**Background**

Chip plants keep 300 mm wafers in closed pods and store these on racks in stockers. Inside a stocker, a carriage travels from shelf to shelf. It needs a transfer robot that takes a pod off one shelf and sets it on another. The maker builds cleanroom handling machines in its own sheet-metal and machine shop, and will build 120 a year. No dies or moulds are to be made for it.

**Goals**

- Carry a pod of 7.5 kg to and from shelves in front and on both sides.
- Move the pod in a straight line by at least 430 mm.
- Bring a pod from the front shelf to a side shelf within 12 s.
- Repeat each placement within ±0.5 mm.
- Keep the air round the pods at ISO class 4.
- Stop when either channel of the stocker's two-channel stop circuit opens, and hold the pod's height if power fails.
- Allow yearly service without removing the parts that handle the pod.

**Constraints**

- Pods follow SEMI E47.1: up to 344 mm high, with a body 390 mm wide and 355 mm deep and rounded rear corners. Their undersides have SEMI E57 grooves.
- Shelves stand 450 mm apart and are open in the middle. Each holds its pod on three pins of 12 mm, 13 mm high, at (±115, 80) and (0, -120) from the wafers' axis.
- Parked without a pod, and without supply cables: at most 670 x 670 mm in plan and 1,050 mm high.
- Mass at most 115 kg.
- Mounting: four M8 screws on 250 x 280 mm.
- Supply: 200 V, single phase, 10 A; the stocker's bus line adds 24 V, 0.5 A.
- The top must withstand a push of 100 N from any side during installation. The stocker's interlocked walls keep people away in use.

The designer's answer:

**What the shelf leaves free**

A gripper on the pod's top flange would have to fit, with the shelf above and the lifting height, into 450 - 344 = 106 mm. Its jaws would also move right over the pod. Lifting from below needs no moving jaws, because pins centre themselves in the pod's grooves.

The shelf's pins fill the outer ends of those grooves during handover. The hand therefore uses the inner places, (±92, 64) and (0, -96) from the wafers' axis. Its plate is 212 mm wide and rises between shelf pins whose inner flanks are 218 mm apart, which leaves 3 mm a side. A sensor block on its left edge stays 9 mm behind the pin there.

The hand runs in 16 mm low, so its 13 mm pins pass 3 mm under the pod. A rise of 35 mm then lifts the pod by 19 mm, at least 6 mm clear of the shelf's pins. Behind the pod stands an upright with a steel hood that reaches over the door frame. The pod rests by its weight alone; if it tips forward, the frame meets the hood behind a brass pin.

I rate the hand for 9 kg, or 88 N, to leave a reserve over the 7.5 kg asked. Its plate is weakest at the wrist: pod and hand together put about 55 N m on it, and 55,000 N mm / 1,632 mm³ = 34 MPa, against a yield of 276 MPa.

**A straight stroke from closed joints**

A linear slide is the obvious choice. With 430 mm of stroke and some 200 mm between its bearings, it needs about 630 mm of greased rail lying open beside the pod. Rotary joints can be closed with lids and narrow gaps, so I choose a folding arm.

Two links of 190 mm swing from 48° behind square to 32° in front of it. The stroke is 380 x (sin 48° + sin 32°) = 484 mm. A motor at each joint would put weight and power cables on the arm. Instead, one motor turns the lower link, and toothed belts run from pulleys fixed to the turntable and to the lower link: 64 to 32 teeth at the elbow, 32 to 64 at the wrist. The hand then keeps its direction. Each belt is tightened by an idler on a jacked slide.

At full stroke the pod's axis is 615 mm from the turning axis, and the pod alone gives 88 N x 0.615 m = 54 N m. With arm and hand I estimate up to 100 N m. Bolted crossed roller bearings take this moment in a height of 15 mm in the arm and 22 mm under the turntable. On the shoulder's 85 mm roller circle it makes 2 x 100 / 0.085 = 2.4 kN, about a tenth of the usual static rating.

**Fifty kilograms raised by 35 mm**

A small lift on the hand would raise under 20 kg, but would put a screw and a motor next to the pod. I put the lift in the housing, under everything else. By estimate it carries 11 kg of carriage, 10 of turntable, 10 of links, 9.5 of hand and 9 of pod: 49.5 kg, or 486 N. A 16 x 10 mm ball screw, driven with a rated force of 1,500 N, moves it on two size 15 rails. At 125 mm/s the screw turns at 750 rpm, and the 4:1 reducer lets the motor run at 3,000.

The buffers allow 46 mm in all. At the upper ones the hood is still 6 mm below the guard's roof, or 2 mm if a runaway squeezes them by 4.

**Turning inside the guard**

The turntable swings 135° each way, more than the 90° that the side shelves need. Before it turns with a pod, the hand draws back to 48 mm behind its parked place; the wrist then sweeps a radius of 351 mm. The housing is only 333 mm deep. Straight posts on its outriggers would leave 334 mm in front, less behind, and be hit, so the posts are cranked outward below the wrist and leave 366 mm above.

They are 304 tubes of 13 mm with a 3 mm wall. A push of 100 N at a corner of the roof puts up to some 55 N on one post: a quarter of the push, and about as much again because the roof twists. Taken as free to tilt at its top, it sees 55 N x 582 mm / 198 mm³ = 162 MPa at its foot, below the 205 MPa yield of annealed 304.

**Dust goes down**

Screw, rails and motors stay below the pod, in a closed housing. Two fans draw air past the servo drives and blow it down through H14 filters. Slots in the side covers throttle the inflow, so air also flows inward at the gap round the pedestal. In normal use only the stainless pins, the acetal pads and the acetal plungers of two seating switches can touch the pod.

**Stopping with a pod on the hand**

A safety relay reads both stop channels, together with switches behind the three service covers. When one opens, the drives brake under power. After 0.5 s two separate outputs drop; either one removes the torque and closes the lift motor's spring brake. If the mains fail, that brake holds the height.

**Plates, bars and tubes for 120 a year**

- The housing is a weldment of laser-cut S235 and folded DC01. The deck's seats are milled after welding, which removes the distortion there.
- Links, hand and carriage are milled from 6061 plate, which keeps the moving mass down. The links are open pockets with screwed lids, so cutters and belts go in from above.
- Round seats and most pulleys are turned from 6061. Shafts and pod pins are turned from 304.
- The arm's lids are laser-cut 5052 sheet. The posts are bent tube with turned ends welded in.

The main bought parts are the servo motors, reducers and drives, bearings, ball screw, rails, belts, three small pulleys, idlers, bellows coupling, fans, filters, sensors and switchgear.

**Order of assembly**

1. Weld, machine and coat the housing.
2. Lower in the lift drive and screw, then the carriage with turntable pedestal and both other drives. Lay the motor cables while the housing is open.
3. Fit the two deck halves, turntable head and outriggers.
4. Build up lower link, elbow, cable tray, upper link and wrist; tension the belts.
5. Add the hand with its upright, then the servo drives, fans and junction box.
6. Fit guard and covers.

**Check against the brief**

- Pod of 7.5 kg at full stroke: to be tested with a weighted pod; the hand is rated for 9 kg.
- Straight stroke of 430 mm: met, 484 mm.
- Shelves in front and on both sides: met, ±135°, provided that the supply cables are tied clear of the wrist's sweep.
- Transfer within 12 s: the planned moves add up to 9.2 s; to be tested. Loaded strokes are slower because only weight seats the pod.
- Placement within ±0.5 mm: to be tested. At 615 mm, 0.5 mm is 2.8 arc minutes of turn; the backlash this leaves to reducers and belts must be worked out.
- ISO class 4: to be tested.
- Two-channel stop and holding on power failure: met by the circuit; to be tested. The brake needs 486 N x 10 mm / (2π x 4) = 0.19 N m; on such motors it holds about the rated 2.39 N m. It acts through the lift belt. If that broke, the carriage could sink on to its buffers, 46 mm at most. During service this could crush a hand under some 40 kg, so the service instructions must require the carriage to be set down on its lower buffers before a cover is opened. The controller needs a slow service move for this, which goes the last 3 mm past the lower limit. If the lift can't be driven, the carriage must be propped before anyone reaches in. Neither that move nor a prop is in the model yet; both must be added before release.
- Yearly service: met for filters and drives, which come out through the side openings. The turn belt encircles the turntable, so changing it at overhaul means taking the arm off; that it lasts over a year isn't shown, and its life has to be calculated.
- Pods: 344 mm high ones pass 4 mm under the hood. A 390 x 355 mm body passes the posts only if its rear corners are rounded by more than about 25 mm, at which they just touch. The margin is small, so the buyer must state the radius and each pod type must be tried.
- Shelves 450 mm apart: met for shelves up to about 60 mm thick, which the buyer has yet to confirm. The raised hood stands 386 mm above the shelf's seat, 64 mm below the next shelf's seat. The lowered hand dips 30 mm, 76 mm above the pod below.
- Size: met, about 601 x 591 x 922 mm parked.
- Mass of 115 kg: met by estimate, 90 to 102 kg; to be weighed.
- Mounting: met, four M8 threads on 250 x 280 mm in the base plate.
- Supply of 10 A: met, 7 A for the motors and 1 A for control; the bus line gives 0.3 A.
- Push of 100 N: to be tested. The tubes hold, at 162 MPa, but the M8 studs under them take the same moment on a narrow foot. Over the edge of its 13 mm collar, 32 N m pulls a stud with some 5 kN, or 136 MPa, and bending adds to that. Before release this sum must be completed, and the collar widened if the stud would yield.
- No dies or moulds: met.

design.py (build123d, millimetres) builds the pieces and their assembly, and ends with product, the parts list, where each made piece names the folder of its shop programs. Its other words: bodies: what moves as one, the first standing still; joins: how the copies of a body hold; joints: a tree, each at 0 in the pose drawn; stops: copies that meet at the end of a range; couples: gears, screws, belts and cables; order: each copy with the way it comes from, and how far; show: about six seconds of the product at work; stands: false if it is held, hung or bolted down; mounted: what a wall, door or bench holds; part_of: the larger machine; carries: the load of its use; yearly: how many are made in a year; spec: the ratings, loads, sizes and flows of such a product; drives: what moves each axis; tools: tool points with their payload; unit: two parts of one bought reducer or screw; harnesses: wires and cables with their ends, holds and runs, cut to length. Part 1 of 8:

FILE: design.py
"""Cleanroom transfer robot for 300 mm wafer pods: lift, turntable, folding arm, pod hand and guard.

The origin is on the floor under the turntable's axis. The hand reaches toward -y.
"""
import functools
import math

from build123d import *


def polar(radius, angle, centre=(0, 0)):
    return (centre[0] + radius * math.cos(math.radians(angle)), centre[1] + radius * math.sin(math.radians(angle)))


def ring(diameter, count, start=0, centre=(0, 0)):
    return [polar(diameter / 2, start + 360 * k / count, centre) for k in range(count)]


def grid(firsts, seconds):
    return [(a, b) for a in firsts for b in seconds]


def both(half, middle=0):
    return (middle - half, middle + half)


# ---------------------------------------------------------------- screws and belts
PITCH = {3: 0.5, 4: 0.7, 5: 0.8, 6: 1, 8: 1.25, 12: 1.75}
CLEARANCE = {3: 3.4, 4: 4.5, 5: 5.5, 6: 6.6, 8: 9}
COUNTERBORE = {3: 6.5, 4: 8, 5: 9.5, 6: 11}
SUNK_IN, FLUSH, SUNK_IN_RING = {3: 4, 4: 4.5, 5: 5.5, 6: 6.5}, 5, {4: 4.4, 5: 5.4}  # depths of counterbores: as a rule, for M5 in thin pieces, and in the bearings' rings
CAP_HEAD = {3: (5.5, 2.5), 4: (7, 3), 5: (8.5, 4), 6: (10, 5), 8: (13, 6)}  # diameter, key
BUTTON_HEAD = {3: (5.7, 1.65, 2), 4: (7.6, 2.2, 2.5), 5: (9.5, 2.75, 3)}  # diameter, height, key
NUT = {5: (8, 4.7), 8: (13, 6.8)}  # across flats, height
WASHER = {3: (3.2, 7, 0.5), 4: (4.3, 9, 0.8), 5: (5.3, 10, 1), 6: (6.4, 12, 1.6), 8: (8.4, 16, 1.6)}
THREAD_RELIEF = 2
FIT, WIDE_FIT = 0.04, 0.12  # they come off the diameter of a spigot, the second from 90 across
TIGHT, EASY = -0.02, 0.02  # a dowel's hole is reamed so much under size in the piece that keeps it, and over size in the piece that slips on
BELT_PITCH, BELT_W, BELT_BACK, BELT_LAND = 5, 15, 1.17, 0.57  # HTD 5M
BELT_TOOTH = [(-1.45, 0), (-1.25, 1.2), (-0.55, 1.9), (0.55, 1.9), (1.25, 1.2), (1.45, 0)]
GROOVE_W, GROOVE_DEPTH, PULLEY_FACE = 3.2, 2.2, 17
PULLEY_FLANGE, FLANGE_OVER = 1.5, 3  # the shafts stand upright, so a flange under the teeth keeps each belt up

# ---------------------------------------------------------------- housing
HOUSING_X, HOUSING_W, CORE_W = 18, 580, 342  # the housing's middle lies to the right of the turntable's axis
CORE_LEFT, CORE_RIGHT = both(CORE_W / 2, HOUSING_X)
FRONT_Y, REAR_Y, END_T = -213, 120, 5
MID_Y, INNER_D = (FRONT_Y + REAR_Y) / 2, REAR_Y - FRONT_Y - 2 * END_T
BASE_T, WALL_T, DECK_T, DECK_Z = 8, 10, 10, 288
WALL_TOP = DECK_Z - DECK_T
BOX_Z, BOX_TOP, BOX_T, BOX_R = 20, 263, 3, 5
BOX_W, BOX_H, BOX_MID_Z = (HOUSING_W - CORE_W) / 2, BOX_TOP - BOX_Z, (BOX_Z + BOX_TOP) / 2
MOUNT_HOLES = grid(both(125, HOUSING_X), both(140, MID_Y))  # M8, to the stocker's carriage
WALL_WINDOWS = [(-145, 143, 90, 200), (0, 143, 70, 200)]  # y, z, width, height
WALL_PORTS, GROMMET = grid([93], (46, 238)), (30, 24, 35, 2)  # y and z, for signals and for mains; hole, bore, rim and its thickness
SADDLE, SADDLES = (18, 8), [(0, 76, 90), (40, 100, 90), (-50, 100, 90), *[(x, y, 0) for x, y in grid((-99, -118), (28, -62))]]  # cable ties on the base plate: x, y, angle
TIE_BASE = (19, 5)
TIE_BAR, TIE_BAR_AT, TIE_BAR_HOLES = (8, 230, 1), (-150, WALL_WINDOWS[0][1]), both(108)  # across the front window of each side wall
TIE_BAR_SCREWS = [(TIE_BAR_AT[0], TIE_BAR_AT[1] + z) for z in TIE_BAR_HOLES]
DECK_SCREW_YS, DECK_DOWEL_Y, DECK_SEAT = (-170, -90, -15, 15, 85), -50, SUNK_IN[5]
DECK_ENDS, DECK_SEAM = both(INNER_D / 2 - 0.5, MID_Y), 0.2  # the deck parts through the turntable's axis
DECK_SCREWS, DECK_DOWELS = [grid(both((CORE_W - WALL_T) / 2, HOUSING_X), ys) for ys in (DECK_SCREW_YS, [DECK_DOWEL_Y])]
COVER_W, COVER_H, COVER_R, COVER_Z, SHEET_T = 308, 238, 25, 140, 1.5
OPENING_W, OPENING_H, OPENING_Z = 260, 186, 133
KEYHOLES = [*grid(both(90), [112.5]), *grid(both(141.5), [1])]  # from the cover's middle
KEYHOLE_D, KEYHOLE_DROP = 11, 12
COVER_SLOTS = grid(both(90), [-113])
EARTH_AT, NOTCH_W, NOTCH_DEPTH = (-59, 112.5), 27, 26
LUG_PIN, LUG_PIN_AT = (3, 8), (EARTH_AT[0], EARTH_AT[1] + 8.5)  # it keeps an earth lug from turning with the screw
NAME_PLATE, NAME_PLATE_AT = (57, 27, 0.3), (-61, 63.5)
WARNING_PLATE, WARNING_PLATE_AT = (80, 60, 0.3), (132, -155)  # on the deck
SIDE_OPENING, SIDE_COVER = (290, 190), (314, 220)
SIDE_SCREWS = grid((-135, 0, 135), both(102.5))
FAN_SIZE, FAN_T, FAN_PITCH, FAN_PLATE_T, FAN_GUARD_T = 80, 25, 71.5, 3, 1.5
FAN_OUT, FAN_Y = 62, -133  # each stands on a filter on the floor of a side box, in front of the drives
FAN_SCREWS = grid(both(FAN_PITCH / 2), both(FAN_PITCH / 2))
FILTER, FILTER_PACK, FILTER_SCREWS = (96, 112, 24), (86, 88, 20), grid(both(40), both(50))
OUTLET, OUTLET_XS = (84, 5), range(-36, 37, 8)
# Each fan presses some 9 m3/h through its filter: 0.02 m/s through 0.12 m2 of pleats, at 140 Pa.
# The inlets in its side cover throttle that by some 3 Pa, so air flows inward at the collar and at the arm's joints.
VENT, SIDE_VENTS = (30, 4), grid(range(24, 121, 8), [68])
COLLAR_D, COLLAR_T, COLLAR_SUNK, PEDESTAL_GAP = 182, 4, 3, 1
COLLAR_Z, COLLAR_SCREWS = DECK_Z - COLLAR_SUNK, ring(169, 6, 30)
SCREW_AT = (-40, -126)  # the lift screw
HATCH, HATCH_Y, HATCH_T = (170, 86), -9, 6  # its middle, from the lift screw
HATCH_NOTCH_R = 98  # it clears the tray arm's foot with the lift down
HATCH_SCREWS = grid(both(72), both(32, HATCH_Y))
BOSS_D, BOSS_H, BOSS_CAP_D, BOSS_CAP_T = 68, 13, 62, 2
BOSS_SCREWS = ring(50, 4, 0)
BOSS_Z = DECK_Z + HATCH_T

# ---------------------------------------------------------------- junction box and electrics
JBOX_LEFT, JBOX_RIGHT, JBOX_Z, JBOX_TOP, JBOX_D, DIN_Z = -184, 146, 25, 315, 86.5, 215
JBOX_W, JBOX_FLOOR = JBOX_RIGHT - JBOX_LEFT, REAR_Y + SHEET_T
JBOX_AT = ((JBOX_LEFT + JBOX_RIGHT) / 2, DIN_Z)  # the box's origin, from which the places in it count
JBOX_POSTS, JBOX_PILLAR = grid(both(152), (-170, 36)), (120, 92)  # the pillar's screw stands over the deck
JBOX_PORTS = [(-70, -66), (104, -97), (-81, -165), (124, -165)]  # for the arm's bus, the drives' supply, and the signals of the left and the right side
EARTH_STUDS, LID_STUD, STUD_LENGTHS, STUD_FLANGE = [(-106, -115), (139, -65), (24, -79)], (-130, -75), (16, 12), (6.5, 0.8)
INTERFACE, INTERFACE_AT, INTERFACE_HOLES = (140, 60), (11, -130), grid(both(65), both(25))
LID_VENTS = grid(range(-64, 65, 8), (INTERFACE_AT[1], 60))  # air rises past the supply; the board's lamps show through the lower row
# The safety relay's two channels run through the stocker's stop buttons and the three cover switches.
# When one opens, RUN drops and the drives brake under power. SAFE_A and SAFE_B drop 0.5 s later; each of them alone takes the torque off and closes the lift's brake.
DRIVE_NETS = ["SAFE_A", "0V", "SAFE_B", "RUN"]
INTERFACE_HEADERS = {  # x, y, nets and angle
    "J1": (-28, -21, ["+24V_IN", "0V"]),  # supply
    "J2": (44, -21, ["S11", "STOP_A", "S21", "STOP_B"]),  # stop socket
    "J3": (-3, -21, ["+24V", "0V", "RESET", "RUN", "SAFE_A", "SAFE_B", "S11", "S12", "S21", "S22"]),  # safety relay
    "J4": (-46, -21, ["SAFE_A", "0V", "START", "RESET"]),  # contactor: coil and mirror contact
    "J5": (24, -21, ["START", "0V"]),  # bus output unit
    "J6": (-54, 21, ["+24V_FANS", "0V"]),  # left fan
    "J7": (-43, 21, ["+24V_HOME", "0V", "LIFT_HOME"]),  # lift sensor
    "J8": (-29.5, 21, DRIVE_NETS),  # reach drive
    "J9": (-13.5, 21, [*DRIVE_NETS, "TURN_HOME"]),  # turn drive
    "J10": (2, 21, ["+24V_HOME", "0V", "TURN_HOME"]),  # turn sensor
    "J11": (16, 21, ["STOP_A", "FRONT_A", "STOP_B", "FRONT_B"]),  # service cover's switch
    "J12": (34, 21, [*DRIVE_NETS, "LIFT_HOME", "BRAKE"]),  # lift drive
    "J13": (52, 21, ["+24V_FANS", "0V"]),  # right fan
    "J14": (-62, 4, ["FRONT_A", "LEFT_A", "FRONT_B", "LEFT_B"], 90),  # left cover's switch
    "J15": (62, 4, ["LEFT_A", "S12", "LEFT_B", "S22"], 90),  # right cover's switch
}
DIN_X, DIN_LENGTH, DIN_SCREW_XS = -10, 280, both(134)
# Behind the rear plate and above the rail. Each kind has a coding of its own, and those that take power in have pins.
SOCKETS = {"Mains": (20, -36), "Control": (44, 12), "Stop": (20, 12), "Bus": (44, -36), "Lift command": (20, -12), "Turn command": (44, -12), "Reach command": (68, -12)}
# width, height, depth, height of the nose, depth of the shoulders, place along the rail
BREAKER, CONTROL_BREAKER = [(17.5, 85, 68, 45, 44, x) for x in (-100, -118)]
CONTACTOR = (45, 58, 73, 35, 51, -68)
SUPPLY = (52.5, 90, 55, 45, 40, -18.5)
SAFETY_RELAY = (22.5, 90, 70, 45, 55, 20)
OUTPUT_UNIT = (30, 80, 50, 45, 35, 47)
END_UNIT = (12, 80, 50, 45, 35, 69)
TERMINAL = (5.2, 47.7, 42, 36, 31.5, 79)
SUPPLY_NETS = ("L", "N", "LC", "NC", "PE")  # motor power, control power and earth: a bridged pair of terminals each
END_STOP, END_STOP_XS = (6, 44, 30, 30, 26), (-130, 131.5)
BRIDGE, BRIDGE_PRONG = (10, 3, 4), (2.4, 14)
DRIVE_H, DRIVE_HOLES = 168, both(78)
SMALL_DRIVE, SMALL_DRIVE_XS = (40, 135), (-185, -237)
LARGE_DRIVE, LARGE_DRIVE_X = (70, 180), 245
DRIVE_SOCKETS = {"command": (0.2, 28, 16), "inputs": (0.2, 1, 25), "feedback": (0.2, -38, 31), "supply": (-0.2, 10, 46), "motor": (-0.2, -38, 34)}  # share of the width, height, length
BATTERY, BATTERY_UP, BATTERY_SUNK = (14.5, 25), 57, 3  # ER14250
DRIVE_SCREWS = grid((*SMALL_DRIVE_XS, LARGE_DRIVE_X), [BOX_MID_Z + z for z in DRIVE_HOLES])

# ---------------------------------------------------------------- motors, reducers and bearings
MOTOR_SQ, MOTOR_PILOT, MOTOR_FLANGE = 80, 70, 8
MOTOR_SCREWS = ring(90, 4, 45)
HUB_R, HUB_SLIT, HUB_SEAT, HUB_SCREW_Z = 21, 1, 4, 13  # the clamp hub at a reducer's input
FLAT_MOTOR = dict(length=67, shaft=14, out=30)
LIFT_MOTOR = dict(length=150, shaft=19, out=35)
REACH_GEAR = dict(body=60, length=98, pilot=40, screws=ring(52, 4, 45), tap=5, shaft=14, out=35, key=5, motor=FLAT_MOTOR, ratio=59)
TURN_GEAR = dict(body=104, length=85, pilot=50, screws=ring(70, 6, 30), tap=6, shaft=18, out=45, key=6, motor=FLAT_MOTOR, ratio=33)
LIFT_GEAR = dict(body=80, length=80, pilot=54, screws=ring(70, 4, 45), tap=5, shaft=16, out=34, key=5, motor=LIFT_MOTOR, ratio=4)
TURN_BEARING = dict(bore=80, outside=165, width=22, track=124, roller=8.8, inner=ring(97, 10, 18), outer=ring(148, 10, 24), tap=5)
ARM_BEARING = dict(bore=55, outside=120, width=15, track=85, roller=6, inner=ring(65, 8), outer=ring(105, 8, 22.5), tap=5)
WRIST_BEARING = dict(bore=35, outside=95, width=15, track=66, roller=6, inner=ring(45, 8), outer=ring(83, 8), tap=4)
ECCENTRIC_D, ECCENTRIC_H, ECCENTRIC_THROW, ECCENTRIC_FLATS = 20, 12, 2.5, (13, 4)  # flats: across, high

# ---------------------------------------------------------------- lift
LIFT_DOWN, LIFT_UP, LIFT_LEAD = 20, 26, 10  # to the buffers; the deck's collar and the roof lie 6 further on
LIFT_RUN_OUT, LIFT_WORK = 3, (-15, 20)  # the limit sensor stops the drive so far before each buffer; the heights of a handover
LIFT_TEETH, LIFT_CENTRES, LIFT_BELT_WAY, LIFT_PULLEY_Z = 24, 75, -31, 14.5
LIFT_AT, LIFT_ECCENTRIC_WAY = polar(LIFT_CENTRES, LIFT_BELT_WAY, SCREW_AT), 185
BELT_WELL = (52, 6)  # in the base plate: wide and deep; the slack belt comes off the pulleys into it
LIFT_PLATE_Z, LIFT_PLATE_T, SPACER_D = 34, 10, 16
LIFT_PLATE_TOP = LIFT_PLATE_Z + LIFT_PLATE_T
LIFT_PLATE, LIFT_PLATE_SCREWS = [(-85, -180), (-17, -180), (-17, -121), (8, -116), (8, -98), (-85, -98)], [(-76, -107), (-62, -170), (-2, -106)]
MOTOR_PLATE, MOTOR_PLATE_SCREWS = [(-43, -204), (96, -204), (96, -129), (-11, -129), (-11, -184), (-43, -184)], [(-31, -194), (84, -194), (84, -140)]
LIFT_SPACERS, LIFT_ADJUST = LIFT_PLATE_SCREWS + MOTOR_PLATE_SCREWS, 2.5
SUPPORT_SCREWS, SUPPORT_FLANGE, SUPPORT_INNER = ring(44, 4, 45), 10, 31  # FK12
SCREW_D, SCREW_Z = 16, LIFT_PLATE_TOP + 29  # the shoulder on the fixed bearing
SCREW_KEY, SCREW_KEY_FLOOR = (3, 14), 3.2
TOP_BEARING_Z = BOSS_Z + 2
NUT_D, NUT_FLANGE = 28, 10
NUT_SCREWS = [polar(19, a) for a in (45, 135, 225, 315)]
GUIDE_T, GUIDE_W, GUIDE_TOP = 15, 148, 272
GUIDE_X = CORE_LEFT + WALL_T + GUIDE_T  # the face under the rails
GUIDE_SCREWS, GUIDE_DOWELS = grid(both(45), (52, 143, 230)), grid([-45], (75, 207))
GUIDE_WINDOW, GUIDE_KEY_SLOT = (60, 150), (90, 20)  # a key reaches the carriage's screws through the slot
RAIL_YS, RAIL_Z, RAIL_LENGTH, RAIL_HOLES = both(65), 155, 210, (-90, -30, 30, 90)
BLOCK_H, BLOCK_ZS, BLOCK_HOLES = 28, (110, 178), grid(both(13), both(13))
RAIL_W, RAIL_H, RAIL_SUNK, BLOCK_W, DATUM_EDGE = 15, 15, 5.3, 34, (5, 2)  # the rear rail and its blocks are pushed against milled edges
RAIL_SCREWS = grid(RAIL_YS, [RAIL_Z + z for z in RAIL_HOLES])
BLOCK_SCREWS = [(y + a, z + b) for y, z in grid(RAIL_YS, BLOCK_ZS) for a, b in BLOCK_HOLES]
SLIDER_X, SLIDER_T, SLIDER_W, SLIDER_Z, SLIDER_TOP = GUIDE_X + BLOCK_H, 12, 196, 88, 200
SLIDER_FACE = SLIDER_X + SLIDER_T
CARRIAGE_Z, CARRIAGE_T, CARRIAGE_BORE = 170, 16, 134
CARRIAGE_TOP = CARRIAGE_Z + CARRIAGE_T
CARRIAGE = [(SLIDER_FACE, -SLIDER_W / 2), (-64, -152), (-19, -152), (-19, -116), (62, -116), (102, -140), (176, -140), (176, 8), (60, SLIDER_W / 2), (SLIDER_FACE, SLIDER_W / 2)]
SLIDER_EDGE = SLIDER_W / 2 + 3
CARRIAGE_SCREW_YS, CARRIAGE_DOWELS = (-90, -35, 0, 35, 90), grid(RAIL_YS, [CARRIAGE_Z + CARRIAGE_T / 2])
GUSSET_T, GUSSET_L, GUSSET_H, GUSSET_YS = 10, 118, 78, both(93)
GUSSET_DROPS, GUSSET_REACHES = (20, 62), (45, 100)
GUSSET_BACK_SCREWS = grid(GUSSET_YS, [CARRIAGE_Z - z for z in GUSSET_DROPS])
GUSSET_TOP_SCREWS = grid([SLIDER_FACE + x for x in GUSSET_REACHES], GUSSET_YS)
# Three buffers give 2.3 kN a mm. They stop the drive's peak force, the weight and the rotor's 7 J within 4.
STOP_BLOCK, STOP_YS, STOP_SCREW_UP, BUFFER = (44, 72, 25), (-25, 0, 25), 6, (20, 10)
BUFFER_OUT = BLOCK_H + SLIDER_T / 2
STOP_ZS = (SLIDER_Z - LIFT_DOWN - BUFFER[1] - STOP_BLOCK[2] / 2, SLIDER_TOP + LIFT_UP + BUFFER[1] + STOP_BLOCK[2] / 2)
STOP_SCREWS = grid(STOP_YS, (STOP_ZS[0] + STOP_SCREW_UP, STOP_ZS[1] - STOP_SCREW_UP))

# ---------------------------------------------------------------- turntable
TURN_RANGE = 135  # each way
TURN_TEETH, PINION_TEETH, PINION_HUB, TURN_CENTRES, TURN_WAY = 96, 40, 10, 140.4, -30
TURN_AT = polar(TURN_CENTRES, TURN_WAY)
TURN_PLATE_T, TURN_PLATE_SCREWS, TURN_ADJUST = 8, grid((-16, 4), both(61)), 2
TURN_PLATE_SIDE, TURN_ECCENTRIC_ALONG = [(-46, 30), (-26, 69), (14, 69), (46, 26)], 30  # along the first edge
TURN_PULLEY_Z, TURN_PULLEY_H, TURN_PULLEY_BORE = CARRIAGE_TOP + TURN_BEARING["width"], 24, 75
TURN_FLANGE_UP, TURN_RIM_R = 4, 70
TURN_TEETH_UP = TURN_FLANGE_UP + PULLEY_FLANGE
TURN_BELT_Z = TURN_PULLEY_Z + TURN_TEETH_UP + 1
TURN_DOG_H, TURN_DOG_HALF, TURN_DOG_SCREWS = 14, 25, [TURN_BEARING["inner"][k] for k in (0, -1)]
CABLE_POST_X, CABLE_POST, CABLE_POST_TIES = 49, (10, 124), (-20, -114)
TURN_BUFFER, TURN_BUFFER_M, TURN_BUFFER_X = (30, 14), 12, -50
TURN_STOP_T, TURN_STOP_SCREWS = 12, grid([-78], both(26))
PEDESTAL_R, PEDESTAL_BORE_R, PEDESTAL_FLOOR, PEDESTAL_SPIGOT_R = 76, 64, 10, 58
PEDESTAL_Z = TURN_PULLEY_Z + TURN_PULLEY_H
PEDESTAL_PORTS, PORT_D = ring(74, 2), 13
HEAD_Z, HEAD_STEP, HEAD_TOP, HEAD_R, HEAD_BORE, RIM_BORE_R = 312, 329, 341, 78, 30, 62
HEAD_SCREWS, HEAD_PORT_WAY, HEAD_POCKET = ring(140, 4, 10) + ring(140, 4, 70), -6, (20, 18)
BAND_T, BAND_SCREWS, BAND_GAP = 1, 12, 0.5
HEAD_BAND_H, HEAD_BAND_START, BAND_SCREW_UP = 19, 265, 6
INDEX_W, INDEX_H, INDEX_T, INDEX_Z, INDEX_WAY, INDEX_HOLES = 36, 13.5, 8, 315, 228, both(10)
REACH_STOP_R, REACH_STOP_GAP, REACH_PIN = 70, 22, (8, 20)  # gap: degrees from the pin at the end of travel to the end of its track
REACH_BUFFER, REACH_BUFFER_R = (12, 20, 6), 68  # 90 Shore A; it takes the 4 J of hand and pod within 9, at 1 kN

# ---------------------------------------------------------------- home and limit sensors and cover switches
BRACKET_T, BRACKET_W = 3, 14
FORK, FORK_BASE, FORK_SLOT, FORK_HOLES, FORK_LEAD = (13.4, 22.2, 7), (25.4, 6.4), (5, 9), grid(both(9.5), [3.2]), 5
LIFT_FLAG_Z, LIFT_FLAG, LIFT_FLAG_HOLES = 128, (34, LIFT_DOWN + LIFT_UP - 2 * LIFT_RUN_OUT), both(8)  # the flag leaves the beam at both limits; the lower one is home
LIFT_FORK_X, LIFT_FORK_Y = GUIDE_X - 9, -SLIDER_EDGE - SHEET_T / 2
LIFT_FORK_Z = LIFT_FLAG_Z + (LIFT_UP - LIFT_DOWN) / 2 - FORK[2] / 2
LIFT_FLAG_SCREWS = grid([SLIDER_X + SLIDER_T / 2], [LIFT_FLAG_Z + z for z in LIFT_FLAG_HOLES])
LIFT_BRACKET_SCREWS = grid([GUIDE_X - BRACKET_W / 2], (LIFT_FORK_Z + 9, LIFT_FORK_Z + 21))
TURN_HOME_WAY, TURN_FLAG_TIP, TURN_FLAG_SCREWS, TURN_FORK_R = 52, 94, grid([66], both(6)), 108  # the flag stands over the dog, which keeps it from the lift's buffers
TURN_FORK_UP = TURN_BEARING["width"] + TURN_FLANGE_UP - SHEET_T / 2
TURN_BRACKET_SCREWS = grid([TURN_FORK_R - 4], (-15, -24))
SWITCH, SWITCH_HOLES, PLUNGER = (14, 28, 30), both(10), (6, 8)  # the plunger stands out 8 as pressed
SWITCH_BACK = SWITCH[1] / 2 + PLUNGER[1]  # from its cover
SWITCH_AT, SWITCH_UP, SIDE_SWITCH_Y, SIDE_SWITCH_UP = (128, FRONT_Y + SWITCH_BACK), 52, 0, 30
SWITCH_BRACKET_SCREWS = grid([-5], both(7))

# ---------------------------------------------------------------- arm
LINK, FOLD = 190, 38  # both links between centres; how far each is swung back from square to the reach
REACH_BACK, REACH_OUT = 10, 70  # degrees of the lower link; drawn right back, the wrist swings on a radius of 351 and the posts leave 366
ELBOW_AT = polar(LINK, 180 - FOLD)
WRIST_Y = 2 * ELBOW_AT[1]
LARGE_TEETH, SMALL_TEETH = 64, 32
LOWER_Z, LOWER_H, LOWER_FLOOR, LOWER_RS = 349, 48, 12, (80, 73)
LOWER_STEP, LOWER_STEP_AT = 3, 108
REACH_PIN_SUNK = 13
LOWER_TOP = LOWER_Z + LOWER_H
LOWER_ROOM_RS, LOWER_BAY = (59, 39), (96, 132)
LID_T = 3
LOWER_LID_SCREWS = [*(polar(75, a) for a in (95, 137, 180, 223, 265)), *grid([65], both(72)), *grid([132], both(70.5))]
SHOULDER_SEAT = LOWER_STEP  # the bearing's outer ring lies so deep in the link and centres it
SHOULDER_Z = LOWER_Z + SHOULDER_SEAT - ARM_BEARING["width"]
PULLEY_RISE = 7  # of the teeth over a link's floor
LOWER_PULLEY_Z = LOWER_Z + LOWER_FLOOR + PULLEY_RISE
SHOULDER_PULLEY_SCREWS, SHOULDER_PULLEY_DOWELS, SHOULDER_PULLEY_WEB = ring(43, 6, 0), ring(43, 1, 30), 6
DRIVE_DISC_T, DRIVE_DISC_R, DRIVE_DISC_FLAT = 9, 71, 45
DRIVE_DISC_Z = LOWER_TOP - 1 - DRIVE_DISC_T
DRIVE_DISC_SCREWS = [polar(65, a) for a in (70, 115, 158, 202, 245, 290)]
DRIVE_DISC_DOWELS = grid((-22, -65), [0])  # in the shaft's flange and in the link
COUPLING_D, COUPLING_L, COUPLING_HUB, COUPLING_Z = 56, 60, 21, PEDESTAL_Z + 14  # between the reach reducer and the shoulder shaft
COUPLING_SCREWS, COUPLING_SEAT = grid([19], (7.5, COUPLING_L - 7.5)), 7  # across the slits of its hubs
SHAFT_D, SHAFT_Z, SHAFT_FLANGE, SHAFT_SPIGOT, SHAFT_SCREWS = 26, COUPLING_Z + COUPLING_L - COUPLING_HUB, (58, 8), 24, ring(44, 6, 30)
SHAFT_END, SHAFT_KEY, SHAFT_KEY_UP, SHAFT_KEY_SEAT = (20, 24), (6, 18), 11, 6.5  # the seat from the axis
POST_D, POST_SEAT_D, POST_SPIGOT, POST_BORE, POST_FLANGE, POST_SCREWS, POST_DOWELS = 24, 20, 5, 10, (46, 6), ring(35, 4, 45), ring(35, 1)
POST_KEY, POST_KEY_UP, POST_KEY_SEAT, POST_KEYWAY, FIXED_HUB = (6, 14), 8, 6.5, 12.8, (36, 5)  # seat and keyway from the axis
SEAT_R, SEAT_FLOOR, SEAT_H, SEAT_BORE_R, SEAT_PILOT_R, SEAT_RECESS = 68, 8, 19, 43.5, 46, 3.5
ELBOW_Z = LOWER_TOP + SEAT_FLOOR
ELBOW_SHORT, ELBOW_LONG = ARM_BEARING["outer"][3:5], ARM_BEARING["outer"][:3] + ARM_BEARING["outer"][5:]
ELBOW_FLANGE, ELBOW_BORE, ELBOW_FOOT = (76, 8), POST_D + 4, 0.5  # the elbow pulley's foot is cut back that far for the belt flange
BELT_FLANGE_T, BELT_FLANGE_NECK, BELT_FLANGE_PRESS = 1, (25.5, 10), 0.07  # the neck's bore and length, and its interference
NECK_BAND_Z, NECK_BAND_H, NECK_BAND_START = 403, 22, 268
UPPER_Z, UPPER_H, UPPER_FLOOR, UPPER_SUNK, UPPER_RS = 426, 46, 9, 6.5, (72, 69)
UPPER_TOP = UPPER_Z + UPPER_H
UPPER_BOSS = UPPER_Z - ELBOW_Z - ARM_BEARING["width"]
UPPER_ROOM_RS, UPPER_BAY, UPPER_STEP_AT = (60, 57), (110, 124), 162
UPPER_PULLEY_Z = UPPER_Z + UPPER_FLOOR + PULLEY_RISE
UPPER_LID_SCREWS = [*(polar(66, a) for a in (90, 140, 190, 270)), *grid([60], both(66.5)), *grid([124], both(66))]
UPPER_LID_END = 160
WRIST_SEAT_T, WRIST_SEAT_RIM, WRIST_HUB_D = 13, 6, 58
WRIST_SEAT_SCREWS = [polar(63, a) for a in (-95, -57, -19, 19, 57, 95)]
WRIST_COVER_T, WRIST_COVER_SCREWS = 5, [polar(63, a) for a in (-100, -35, 35, 100)]
WRIST_Z = UPPER_PULLEY_Z + PULLEY_FACE + 3
WRIST_PULLEY_WEB, WRIST_TRIM_D, WRIST_WASHER = 10, 6, (4.3, 12, 1.6)
WRIST_CAP_D, WRIST_CAP_SCREWS = 72, ring(62, 3, 30)
IDLER_TEETH, IDLER_U, IDLER_V = 20, 95, 34.8  # it runs inside the belt and draws it out until it is 625 long
SLIDE, SLIDE_T, SLIDE_LIP, SLIDE_SCREWS = (52, 34), 6, (5, 14), grid(both(20), [8])
SLIDE_TRAVEL, SLIDE_WEB = 10, 4  # its screws come up through slots in the link's floor, so the belt is set with the lid on
SLIDE_BACK = 24  # from the idler to the back of the lip that the jack's stud draws
JACK_UP, JACK_LENGTH, JACK_NUT_VS = 9, 40, (76, 72.6)
JACK_PLATE, JACK_PLATE_U, JACK_PLATE_SCREWS = (78, 47, 2), 109, grid(both(31.5), [7])
JACK_PLATE_Z = UPPER_Z + 1.5 + JACK_PLATE[1] / 2
ELBOW_INDEX, ELBOW_INDEX_Z, ELBOW_INDEX_WAY, ELBOW_INDEX_SCREW_UP = (39, 42), 406, 227, 34  # the way on the upper link
LINK_PLATE, LINK_PLATE_AT = (52, 29, 0.3), (30, 452)

# ---------------------------------------------------------------- cable tray, on the turntable: u along it, v across
TRAY_WAY, TRAY_Z, TRAY_H, TRAY_SKIN = -48, 404, 17, 2
TRAY_START, TRAY_END, TRAY_V, TRAY_R = -42, 157, 31, 63
TRAY_FLOOR, TRAY_RIM, TRAY_SEAT, TRAY_GROMMET = 3, 8, 8, (16, 13, 19, 1)
TRAY_SIDE_US, TRAY_BACK_US, TRAY_SIDE_UP, TRAY_PORT = (-18, 132), (16, 62), 8, (143, 68)
ARM_V, ARM_T, ARM_SCREW_US = PEDESTAL_R + INDEX_T, 8, (-8, 40, 85)
ARM_Z, ARM_FOOT, ARM_DOWEL_US = INDEX_Z, (-27, 18), (-21, 0)
ARM_SHAPE = [*grid(ARM_FOOT, [0]), (ARM_FOOT[1], 32), (135, 51), (135, TRAY_Z - ARM_Z), (ARM_FOOT[0], TRAY_Z - ARM_Z)]
INPUT_UNIT, INPUT_UNIT_AT, INPUT_UNIT_TILT, INPUT_UNIT_HOLES = (96, 26, 12), (88, 62), 9, both(42)
LOOP_X, LOOP_CABLES, LOOP_PITCH, LOOP_D = 157, 5, 6.5, 5.5
LOOP_XS = [(k - (LOOP_CABLES - 1) / 2) * LOOP_PITCH for k in range(LOOP_CABLES)]
CLAMP, CLAMP_SCREWS, CLAMP_GROOVE = (50, 16, 16), grid(both(20.5), [0]), 5.2
RAMP_Y, RAMP_H, LOWER_CLAMP_Y = -48, 12.5, -12
TROUGH = (57, 270, 10)  # the loop's lower run rolls out on it: wide, long, high
RAMP_SCREW_US = (108, 126)
TRAY_SLOT, TRAY_SLOT_Y = (37, 38), -81
INPUT_SOCKET_XS = [-35 + 14 * k for k in range(6)]  # the first takes the bus
BOARD_T = 1.6
TRAY_BOARD, TRAY_BOARD_AT, TRAY_BOARD_HOLES, TRAY_BOSS = (70, 62), (100, 12), [(-30, -26), (-30, 26), (30, 26), (15, -26)], (8, 3)
TRAY_LAMPS, LIGHT_PIPE, LIGHT_PIPE_HEAD = grid([-13], (-10, -3)), (3, 7.6), (3.6, 0.5)  # on that board, each under a light pipe in the cover
REACH_SENSOR, REACH_SENSOR_HOLES, REACH_HOME_R, REACH_HOME_WAY = (32, 15, 7), grid((12, 20), [0]), 58, 70  # it looks down through the tray's floor
REACH_WINDOW, REACH_WINDOW_AT = (22, 28), (-3, 0)  # it keeps the floor out of that sensor's field
REACH_FLAG, REACH_FLAG_SCREWS = (24, 14, 3), grid(both(7, REACH_HOME_R), [0])
REACH_FLAG_WAY = TRAY_WAY + REACH_HOME_WAY - 180 + FOLD  # on the lower link
LOOP_NETS = [["+24V_HAND", "0V", "LASER_L"], ["+24V_HAND", "0V", "LASER_R"], ["+24V_HAND", "0V", "FIBRE"], ["SEAT_L", "PE", "POD"], ["SEAT_R", "PE", "EDGE"]]
SENSORS = ["LASER_L", "LASER_R", "FIBRE", "POD", "EDGE", "SEAT_L", "SEAT_R", "REACH_HOME"]
# Side-entry headers: the way that the mouth faces, the place along that edge, and the nets.
TRAY_HEADERS = {**{f"J{k + 1}": (0, 11 - 9 * k, nets) for k, nets in enumerate(LOOP_NETS)}, "J6": (90, -10, ["+24V", "0V", *SENSORS]),
                "J7": (180, -12, ["+24V", "0V", "REACH_HOME"]), "J8": (90, 9, ["PE", "PE"])}

# ---------------------------------------------------------------- hand: heights from the plane of the pins' feet
HAND_Z, HAND_T, POD_Y, POD_KG = 500, 12, -180, 9
POD_PINS = [(-92, POD_Y + 64), (92, POD_Y + 64), (0, POD_Y - 96)]  # SEMI E57 secondary pins; shelves use the primary ones
PIN_D, PIN_H, PIN_SHANK = 12, 13, (8, 6)
PIN_CROWN_R, PIN_BLEND_R, PIN_CONTACT_R, POD_GROOVE_APEX = 15, 2, 3.5, 14.5  # SEMI E57: the crowned flank bears at 45 degrees in the pod's groove
HAND_SIDE = [(30, -288), (75, -172), (75, -130), (106, -130), (106, 152), (36, WRIST_Y + 42)]  # it rises between a shelf's pins
HAND_WINDOW = [(-14, -240), (14, -240), (50, -140), (50, -40), (-50, -40), (-50, -140)]
UPRIGHT_W, UPRIGHT_T, UPRIGHT_H = 200, 10, 345
UPRIGHT_FOOT_XS, UPRIGHT_DOWELS = (-60, 0, 60), grid(both(44), [UPRIGHT_T / 2])
CHEEK_X, CHEEK_T = 93, 8
CHEEK = [(UPRIGHT_T, 0), (150, 0), (150, 110, 3), (75, 326, 3), (UPRIGHT_T, 326)]
CHEEK_FOOT_YS, CHEEK_FRONT_ZS, FOOT_SCREW_Z = (72, 130), (160, 275), 9
CASE_BACK_ZS, CASE_TOP_Y, CASE_LIP_SCREWS = (25, 85), 45, grid((-25, 0, 25), [337])
SIGHT, SIGHT_LAP, SIGHT_ZS = (70, 36), 7, (80, 260)  # windows over the board's lamps and the amplifiers' displays
FOOT_H, FOOT_T, FOOT_SCREWS = 54, 4, grid(both(51), [43])
BAR_W, BAR_H, BAR_T, BAR_Z = 418, 40, 6, 106
PACKING_H = BAR_Z - BAR_H / 2 - FOOT_H - 1
PAD, PAD_R, PAD_X, PAD_HOLES = (101, 41, 6), 7, 159, both(35.5)
PAD_SCREWS = [(x + a, BAR_Z) for x in both(PAD_X) for a in PAD_HOLES]
# The hand runs in 16 under a pod to SEMI E47.1: its pins clear the pod by 3, the hood the tallest top flange (344) by 4, and the hood's pin that door frame (339) by 3.
HOOD_T, HOOD_BEND, HOOD_Z, HOOD_FOOT, HOOD_FRONT, HOOD_THROAT, LEG_W = 3, 6, 364, 65, -130, -50, 45
HOOD_SCREWS = [*grid(both(92), (93, 108)), *grid(both(87), [75])]
HOOD_PIN, HOOD_PIN_Y = (8, 6), -98
REFLECTOR, REFLECTOR_XS, REFLECTOR_Z, REFLECTOR_PLATE_H = (70, 13, 2), both(26), 309, 36
REFLECTOR_SCREWS = grid(REFLECTOR_XS, [REFLECTOR_Z])
AMP_RAIL_Z, AMP_RAIL_LENGTH, AMP_RAIL_XS, UPRIGHT_EARTH = 253, 76, both(31), (-43, 275)
AMP_RAIL_SCREWS = grid(AMP_RAIL_XS, [AMP_RAIL_Z])
LASER_AMP, LASER_AMP_XS, FIBRE_AMP = (18, 70, 32, 50, 26), (-16, 2.5), (10, 70, 32, 50, 26, 17)  # sizes as for the other rail units
EYE, EYE_AT = (10.8, 20, 31), (-48, 240)  # the pod sensor, which looks through the upright and past the hood's leg
EYE_Y, EYE_HOLES, EYE_HOLE_Y = 8, both(12.7), 14
EYE_BRACKET_SCREWS = grid([EYE_AT[0] - 20], both(8, EYE_AT[1]))
LEAD_HOLE, LEAD_GROMMET = (-93, 48), (6.5, 4.5, 8.5, 1)
HAND_BOARD, HAND_BOARD_AT, HAND_BOARD_HOLES, STANDOFF_H = (110, 70), (5, 82), grid(both(50), both(30)), 8
HAND_SENSOR_PLACES = [(270, 10), (270, 22), (270, 34), (270, -38), (180, -20), (180, -8), (90, -34)]
HAND_HEADERS = {**{f"J{k + 1}": (0, 20 - 10 * k, nets) for k, nets in enumerate(LOOP_NETS)}, "J6": (270, -27, ["PE", "PE"]),
                **{f"J{k + 7}": (*place, ["+24V_HAND", "0V", SENSORS[k]]) for k, place in enumerate(HAND_SENSOR_PLACES)}}
CHANNEL_XS, CHANNEL_W, CHANNEL_DEPTH, CHANNEL_YS, CHANNEL_PORT = both(80.5), 10, 7, (-136, 60), 44  # for the leads, in the hand's underside
CHANNEL_COVER, CHANNEL_COVER_Y = (13, 190, 0.5), -33
SEAT_SWITCH, SEAT_SWITCHES, SEAT_SWITCH_HOLES, SEAT_PLUNGER = (28, 12, 8), grid(CHANNEL_XS, [-98]), grid(both(10), [0]), (4, 3.5)  # a seated pod presses them
SEAT_SWITCH_SCREWS = [(x + a, y + b) for x, y in SEAT_SWITCHES for a, b in SEAT_SWITCH_HOLES]
TIE_MOUNTS, TIE_MOUNT_SIZES = [(24, 223), (24, 176)], [(18, 20), (11, 12)]  # y and z on the left cheek; width and height
LASER, LASER_Y, LASER_Z, LASER_HOLES = (23, 32, 12), -150, -8, both(10)
LASER_BEAM, LASER_LENS = 17, 5  # the lens: out from the hand's edge, and across
LASER_SCREWS = [(LASER_Y + y, LASER_Z) for y in LASER_HOLES]
GUARD_WALL, GUARD_FRONT, GUARD_PLAY, GUARD_WINDOW = 4, 3, 0.2, (9, 7)
FIBRE_BLOCK, FIBRE_Y, FIBRE_HOLES = (28, 26, HAND_T), -72, both(7)
FIBRE_X, FIBRE_TIP, FIBRE_GROOVE, FIBRE_LOCK_Z = -HAND_SIDE[3][0] - FIBRE_BLOCK[0] / 2, (4, 7), (4, 3), 8  # the tip's barrel and head
EDGE_SENSOR, EDGE_SENSOR_HOLES = (8, 14, 21), both(6.5)
EDGE_SENSOR_X, EDGE_SENSOR_Y, EDGE_SENSOR_Z = -217, 13, 83
EDGE_BRACKET_SCREWS = grid([-203], both(11, BAR_Z))
CBOX_Y, CBOX_D, CBOX_WALL, CBOX_FLOOR, CBOX_R = 100, 50, 8, 4, 22
CBOX_CORNER = 9.5  # of the inside corners
CBOX_LEFT, CBOX_RIGHT, CBOX_Z, CBOX_NECK, CBOX_TOP = 127, 186, 11, 56, 92
CBOX_LID_SCREWS = [(131, 52), (182, 52), (114, 60)]
CBOX_SCREWS, CBOX_PORT, CBOX_PORT_D = grid((107, 141), [74]), (124, 74), 18
UPPER_CLAMP_Y, UPPER_CLAMP_Z = CBOX_Y + CBOX_D + 10, 53

# ---------------------------------------------------------------- guard: it fends off knocks; the stocker's interlocked walls keep hands away
GUARD_X, GUARD_Y = 275, 252  # the posts' tops
OUTRIGGER_D, OUTRIGGER_H, OUTRIGGER_T, OUTRIGGER_FOOT, OUTRIGGER_END = 25, 35, 17, 66, 15
OUTRIGGER_YS = (FRONT_Y + OUTRIGGER_D / 2, REAR_Y - OUTRIGGER_D / 2)
OUTRIGGER_HOLES = (18, 52)  # in from the deck's edge
OUTRIGGER_TOP = DECK_Z + OUTRIGGER_H
EYE_BOLT_HOLES = grid(both(CORE_W / 2 - 35, HOUSING_X), (FRONT_Y + 17, REAR_Y - 17))  # M8, to lift the housing by; the outriggers cover them
OUTRIGGER_SCREWS = grid([x for a in OUTRIGGER_HOLES for x in (CORE_LEFT + a, CORE_RIGHT - a)], OUTRIGGER_YS)
TUBE_D, TUBE_WALL, TUBE_BEND, PLUG_L = 13, 3, 30, 12
LUG_T, LUG_REACH, FOOT_COLLAR = 2, 15, 4
TUBE_Z, TUBE_TOP = OUTRIGGER_TOP + LUG_T + FOOT_COLLAR, 864
POST_NECK, POST_FLATS = (21, 36), 11  # over the tube's end
FRONT_CRANK, REAR_CRANK = (368, 422), (384, 398)  # heights of the two corners; the lowered wrist swings over the cranks
ROOF_Z, ROOF_T, ROOF_W, ROOF_D, ROOF_CORNER = 899, 6, 266, 276, 28
ROOF_HOLE, ROOF_HOLE_YS = 93, both(60)
ROOF_TOP = ROOF_Z + ROOF_T
STAY, STAY_X, STAY_CORNER, STAY_END, STAY_BEND, STAY_HOLE_Y = 12, 92, 156, 56, 70, 80
STAY_DOWEL_Y, ROOF_DOWEL_DEPTH = 110, 4.5
ROOF_SCREWS, ROOF_DOWELS = [grid(both(STAY_X), both(y)) for y in (STAY_HOLE_Y, STAY_DOWEL_Y)]


# ================================================================ features
LOW = (Align.CENTER, Align.CENTER, Align.MIN)
HIGH = (Align.CENTER, Align.CENTER, Align.MAX)
CUT = Mode.SUBTRACT


# Places on a face, with z pointing out of it.
def top(z, points=((0, 0),)):
    return [Pos(x, y, z) for x, y in points]


def under(z, points=((0, 0),)):
    return [Pos(x, y, z) * Rot(180, 0, 0) for x, y in points]


def front(y, points):
    return [Pos(x, y, z) * Rot(90, 0, 0) for x, z in points]


def back(y, points):
    return [Pos(x, y, z) * Rot(-90, 0, 0) for x, z in points]


def left(x, points):
    return [Pos(x, y, z) * Rot(0, -90, 0) for y, z in points]


def right(x, points):
    return [Pos(x, y, z) * Rot(0, 90, 0) for y, z in points]


def around(radius, z, count, start):
    return [Rot(0, 0, start + 360 * k / count) * right(radius, [(0, z)])[0] for k in range(count)]


def within(frame, places):
    return [frame * place for place in places]


def shifted(points, by):
    return [(a + by[0], b + by[1]) for a, b in points]


def flank(radii, side, u, z):
    """A place on a link's straight side, u along it."""
    lean = math.asin((radii[0] - radii[1]) / LINK)
    v = radii[0] / math.cos(lean) - u * math.tan(lean)
    return Pos(u, side * v, z) * Rot(0, 0, -side * math.degrees(lean)) * Rot(-side * 90, 0, 0)


def drill(places, d, depth):
    with Locations(*places):
        Cylinder(d / 2, depth, align=HIGH, mode=CUT)


def tap(places, m, depth, blind=True):
    drill(places, m, depth)
    if blind:
        drill(places, round(m - PITCH[m], 1), depth + 3 * PITCH[m])


def ream(places, d, depth):
    drill(places, d, depth)


def clear(places, m, depth, sunk=0):
    """Clearance holes, counterbored so deep if sunk."""
    drill(places, CLEARANCE[m], depth)
    if sunk:
        drill(places, COUNTERBORE[m], sunk)


def countersink(places, m, depth):
    drill(places, CLEARANCE[m], depth)
    with Locations(*places):
        Cone(m / 2, 1.12 * m, 0.62 * m, align=HIGH, mode=CUT)


def block(xs, ys, zs, mode=Mode.ADD):
    with Locations((sum(xs) / 2, sum(ys) / 2, sum(zs) / 2)):
        Box(abs(xs[1] - xs[0]), abs(ys[1] - ys[0]), abs(zs[1] - zs[0]), mode=mode)


def outline(points, plane=Plane.XY, radius=0):
    """A polygon's sketch. A third number rounds that corner; radius rounds the others."""
    flat = [p[:2] for p in points]
    turning = sum(a[0] * b[1] - b[0] * a[1] for a, b in zip(flat, flat[1:] + flat[:1]))
    with BuildSketch(plane) as sketch:
        Polygon(*(flat if turning > 0 else flat[::-1]), align=None)
        for x, y, *own in points:
            if r := own[0] if own else radius:
                fillet(sketch.vertices().sort_by_distance((x, y, 0))[0], r)
    return sketch.sketch


def turned(points):
    """Revolves a section of (radius, z) about z."""
    revolve(outline(points, Plane.XZ), Axis.Z)


def rounded(width, height, radius, at=(0, 0), plane=Plane.XY):
    with BuildSketch(plane) as sketch:
        with Locations(at):
            RectangleRounded(width, height, radius)
    return sketch.sketch


def slots(points, length, width, angle=0, plane=Plane.XY):
    with BuildSketch(plane) as sketch:
        with Locations(*points):
            SlotOverall(length, width, rotation=angle)
    return sketch.sketch


def link_outline(radii, z=0):
    """Two circles, a link's length apart, and their common tangents."""
    angle = math.degrees(math.acos((radii[0] - radii[1]) / LINK))
    near, far = [polar(radii[0], s * angle) for s in (1, -1)], [polar(radii[1], s * angle, (LINK, 0)) for s in (1, -1)]
    with BuildSketch(Plane.XY.offset(z)) as sketch:
        with BuildLine():
            ThreePointArc(near[0], (-radii[0], 0), near[1])
            Line(near[1], far[1])
            ThreePointArc(far[1], (LINK + radii[1], 0), far[0])
            Line(far[0], near[0])
        make_face()
    return sketch.sketch


def folded(points, thickness, bend, plane):
    """The section of a bent sheet that lies on the left of the line through the points; bend is the inside radius."""
    ways = [(Vector(*b) - Vector(*a)).normalized() for a, b in zip(points, points[1:])]
    near, far = [], []
    for point, a, b in zip(points, ways[:1] + ways, ways + ways[-1:]):
        mitre = Vector(-a.Y - b.Y, a.X + b.X) * (thickness / (1 + a.dot(b)))
        turn = a.cross(b).Z
        radii = (0, 0) if abs(turn) < 1e-9 else (bend + thickness, bend) if turn > 0 else (bend, bend + thickness)
        near.append((*point, radii[0]))
        far.append((point[0] + mitre.X, point[1] + mitre.Y, radii[1]))
    return outline(near + far[::-1], plane)


def pitch_radius(teeth):
    return teeth * BELT_PITCH / (2 * math.pi)


def flange_radius(teeth):
    return round(pitch_radius(teeth)) + FLANGE_OVER


def toothed(teeth, z=0):
    """A pulley's section, with a groove on the x axis."""
    tip = pitch_radius(teeth) - BELT_LAND
    with BuildSketch(Plane.XY.offset(z)) as sketch:
        Circle(tip)
        with PolarLocations(tip, teeth):
            SlotOverall(2 * GROOVE_DEPTH, GROOVE_W, mode=CUT)
    return sketch.sketch


def hexagon(across, z=0):
    with BuildSketch(Plane.XY.offset(z)) as sketch:
        RegularPolygon(across / 2, 6, major_radius=False)
    return sketch.sketch


# ================================================================ housing
def make_base_plate():
    with BuildPart() as plate:
        block((CORE_LEFT, CORE_RIGHT), (FRONT_Y, REAR_Y), (0, BASE_T))
        tap(top(BASE_T, LIFT_SPACERS), 6, BASE_T, blind=False)
        tap(top(BASE_T, MOUNT_HOLES), 8, BASE_T, blind=False)
        tap(top(BASE_T, [(x, y) for x, y, _ in SADDLES] + shifted(SWITCH_BRACKET_SCREWS, SWITCH_AT)), 3, BASE_T, blind=False)
        extrude(slots([polar(LIFT_CENTRES / 2, LIFT_BELT_WAY, SCREW_AT)], LIFT_CENTRES + BELT_WELL[0], BELT_WELL[0], LIFT_BELT_WAY, Plane.XY.offset(BASE_T)), -BELT_WELL[1], mode=CUT)
    return plate.part


def housing_outline():
    """The stepped outline of the front and rear plates, about the housing's middle, y up from the floor."""
    half = [(CORE_W / 2, BASE_T), (CORE_W / 2, BOX_Z, 8), (HOUSING_W / 2, BOX_Z, BOX_R), (HOUSING_W / 2, BOX_TOP, BOX_R), (CORE_W / 2, BOX_TOP), (CORE_W / 2, DECK_Z)]
    return outline(half + [(-x, *rest) for x, *rest in half[::-1]])


def make_front_plate():
    with BuildPart() as plate:
        extrude(housing_outline(), END_T)
        extrude(rounded(OPENING_W, OPENING_H, 20, (0, OPENING_Z)), END_T, mode=CUT)
        tap(top(END_T, shifted(KEYHOLES + COVER_SLOTS, (0, COVER_Z))), 4, END_T, blind=False)
        tap(top(END_T, shifted([EARTH_AT], (0, COVER_Z))), 5, END_T, blind=False)
        ream(top(END_T, shifted([LUG_PIN_AT], (0, COVER_Z))), LUG_PIN[0] + TIGHT, END_T)
    return plate.part


def make_rear_plate():
    box_at = (JBOX_AT[0] - HOUSING_X, JBOX_AT[1])
    with BuildPart() as plate:
        extrude(housing_outline(), END_T)
        drill(top(END_T, shifted(JBOX_PORTS, box_at)), GROMMET[0], END_T)
        tap(top(END_T, shifted(shifted(INTERFACE_HOLES, INTERFACE_AT), box_at)), 3, END_T, blind=False)
        tap(top(END_T, shifted(JBOX_POSTS + [(DIN_X + x, 0) for x in DIN_SCREW_XS], box_at)), 4, END_T, blind=False)
        tap(top(END_T, shifted(DRIVE_SCREWS, (-HOUSING_X, 0))), 4, END_T, blind=False)
    return plate.part

def make_side_wall():
    with BuildPart() as wall:
        block((0, WALL_T), both(INNER_D / 2, MID_Y), (BASE_T, WALL_TOP))
        for y, z, width, height in WALL_WINDOWS:
            extrude(rounded(width, height, 15, (y, z), Plane.YZ), WALL_T, mode=CUT)
        drill(left(0, WALL_PORTS), GROMMET[0], WALL_T)
        clear(left(0, GUIDE_SCREWS), 6, WALL_T)
        tap(top(WALL_TOP, grid([WALL_T / 2], DECK_SCREW_YS)), 5, 10)
        tap(left(0, TIE_BAR_SCREWS), 4, WALL_T, blind=False)
        ream(left(0, GUIDE_DOWELS), 6 + EASY, WALL_T)
        ream(top(WALL_TOP, [(WALL_T / 2, DECK_DOWEL_Y)]), 4 + TIGHT, 10)
    return wall.part


def make_tie_bar():  # the motors' cables are tied to it on their way to the drives
    across, length, corner = TIE_BAR
    with BuildPart() as bar:
        extrude(rounded(across, across, corner), length / 2, both=True)
        clear(right(across / 2, grid([0], TIE_BAR_HOLES)), 4, across)
    return bar.part


def side_switch_place(hand):
    return Pos(BOX_W - SWITCH_BACK, hand * (SIDE_SWITCH_Y - MID_Y), BOX_T - BOX_H / 2) * Rot(0, 0, 90)


def side_box(hand):
    """A channel, open toward the side wall at x = 0, with a service opening and the filter's outlet."""
    outlet = (FAN_OUT, hand * (FAN_Y - MID_Y))
    with BuildPart() as box:
        extrude(folded([(0, -BOX_H / 2), (BOX_W, -BOX_H / 2), (BOX_W, BOX_H / 2), (0, BOX_H / 2)], BOX_T, BOX_R - BOX_T, Plane.XZ), INNER_D / 2, both=True)
        extrude(rounded(*SIDE_OPENING, 12, plane=Plane.YZ.offset(BOX_W)), -BOX_T, mode=CUT)
        tap(right(BOX_W, SIDE_SCREWS), 3, BOX_T, blind=False)
        extrude(slots(shifted(grid(OUTLET_XS, [0]), outlet), *OUTLET, 90, Plane.XY.offset(-BOX_H / 2)), BOX_T, mode=CUT)
        tap(under(-BOX_H / 2, shifted(FILTER_SCREWS, outlet)), 3, BOX_T, blind=False)
        tap(within(side_switch_place(hand), top(0, SWITCH_BRACKET_SCREWS)), 3, BOX_T, blind=False)
    return box.part


def make_left_side_box():
    return side_box(-1)


def make_right_side_box():
    return side_box(1)


def make_fan_plate():  # it presses the filter on its gaskets
    with BuildPart() as plate:
        extrude(rounded(*FILTER[:2], 3), FAN_PLATE_T)
        drill(under(0), FAN_SIZE - 4, FAN_PLATE_T)
        clear(under(0, FILTER_SCREWS), 3, FAN_PLATE_T)
        tap(top(FAN_PLATE_T, FAN_SCREWS), 3, FAN_PLATE_T, blind=False)
    return plate.part


def make_side_cover():
    with BuildPart() as cover:
        extrude(rounded(*SIDE_COVER, 15), SHEET_T)
        clear(top(SHEET_T, SIDE_SCREWS), 3, SHEET_T)
        extrude(slots(SIDE_VENTS, *VENT, 90), SHEET_T, mode=CUT)
    return cover.part


def make_service_cover():
    """It hangs on its screws: slacken them, lift it and draw it off."""
    with BuildPart() as cover:
        extrude(rounded(COVER_W, COVER_H, COVER_R), SHEET_T)
        extrude(slots(shifted(KEYHOLES + COVER_SLOTS, (0, -KEYHOLE_DROP / 2)), KEYHOLE_DROP + CLEARANCE[4], CLEARANCE[4], 90), SHEET_T, mode=CUT)
        drill(top(SHEET_T, shifted(KEYHOLES, (0, -KEYHOLE_DROP))), KEYHOLE_D, SHEET_T)
        extrude(slots([(EARTH_AT[0], COVER_H / 2)], 2 * NOTCH_DEPTH, NOTCH_W, 90), SHEET_T, mode=CUT)
    return cover.part
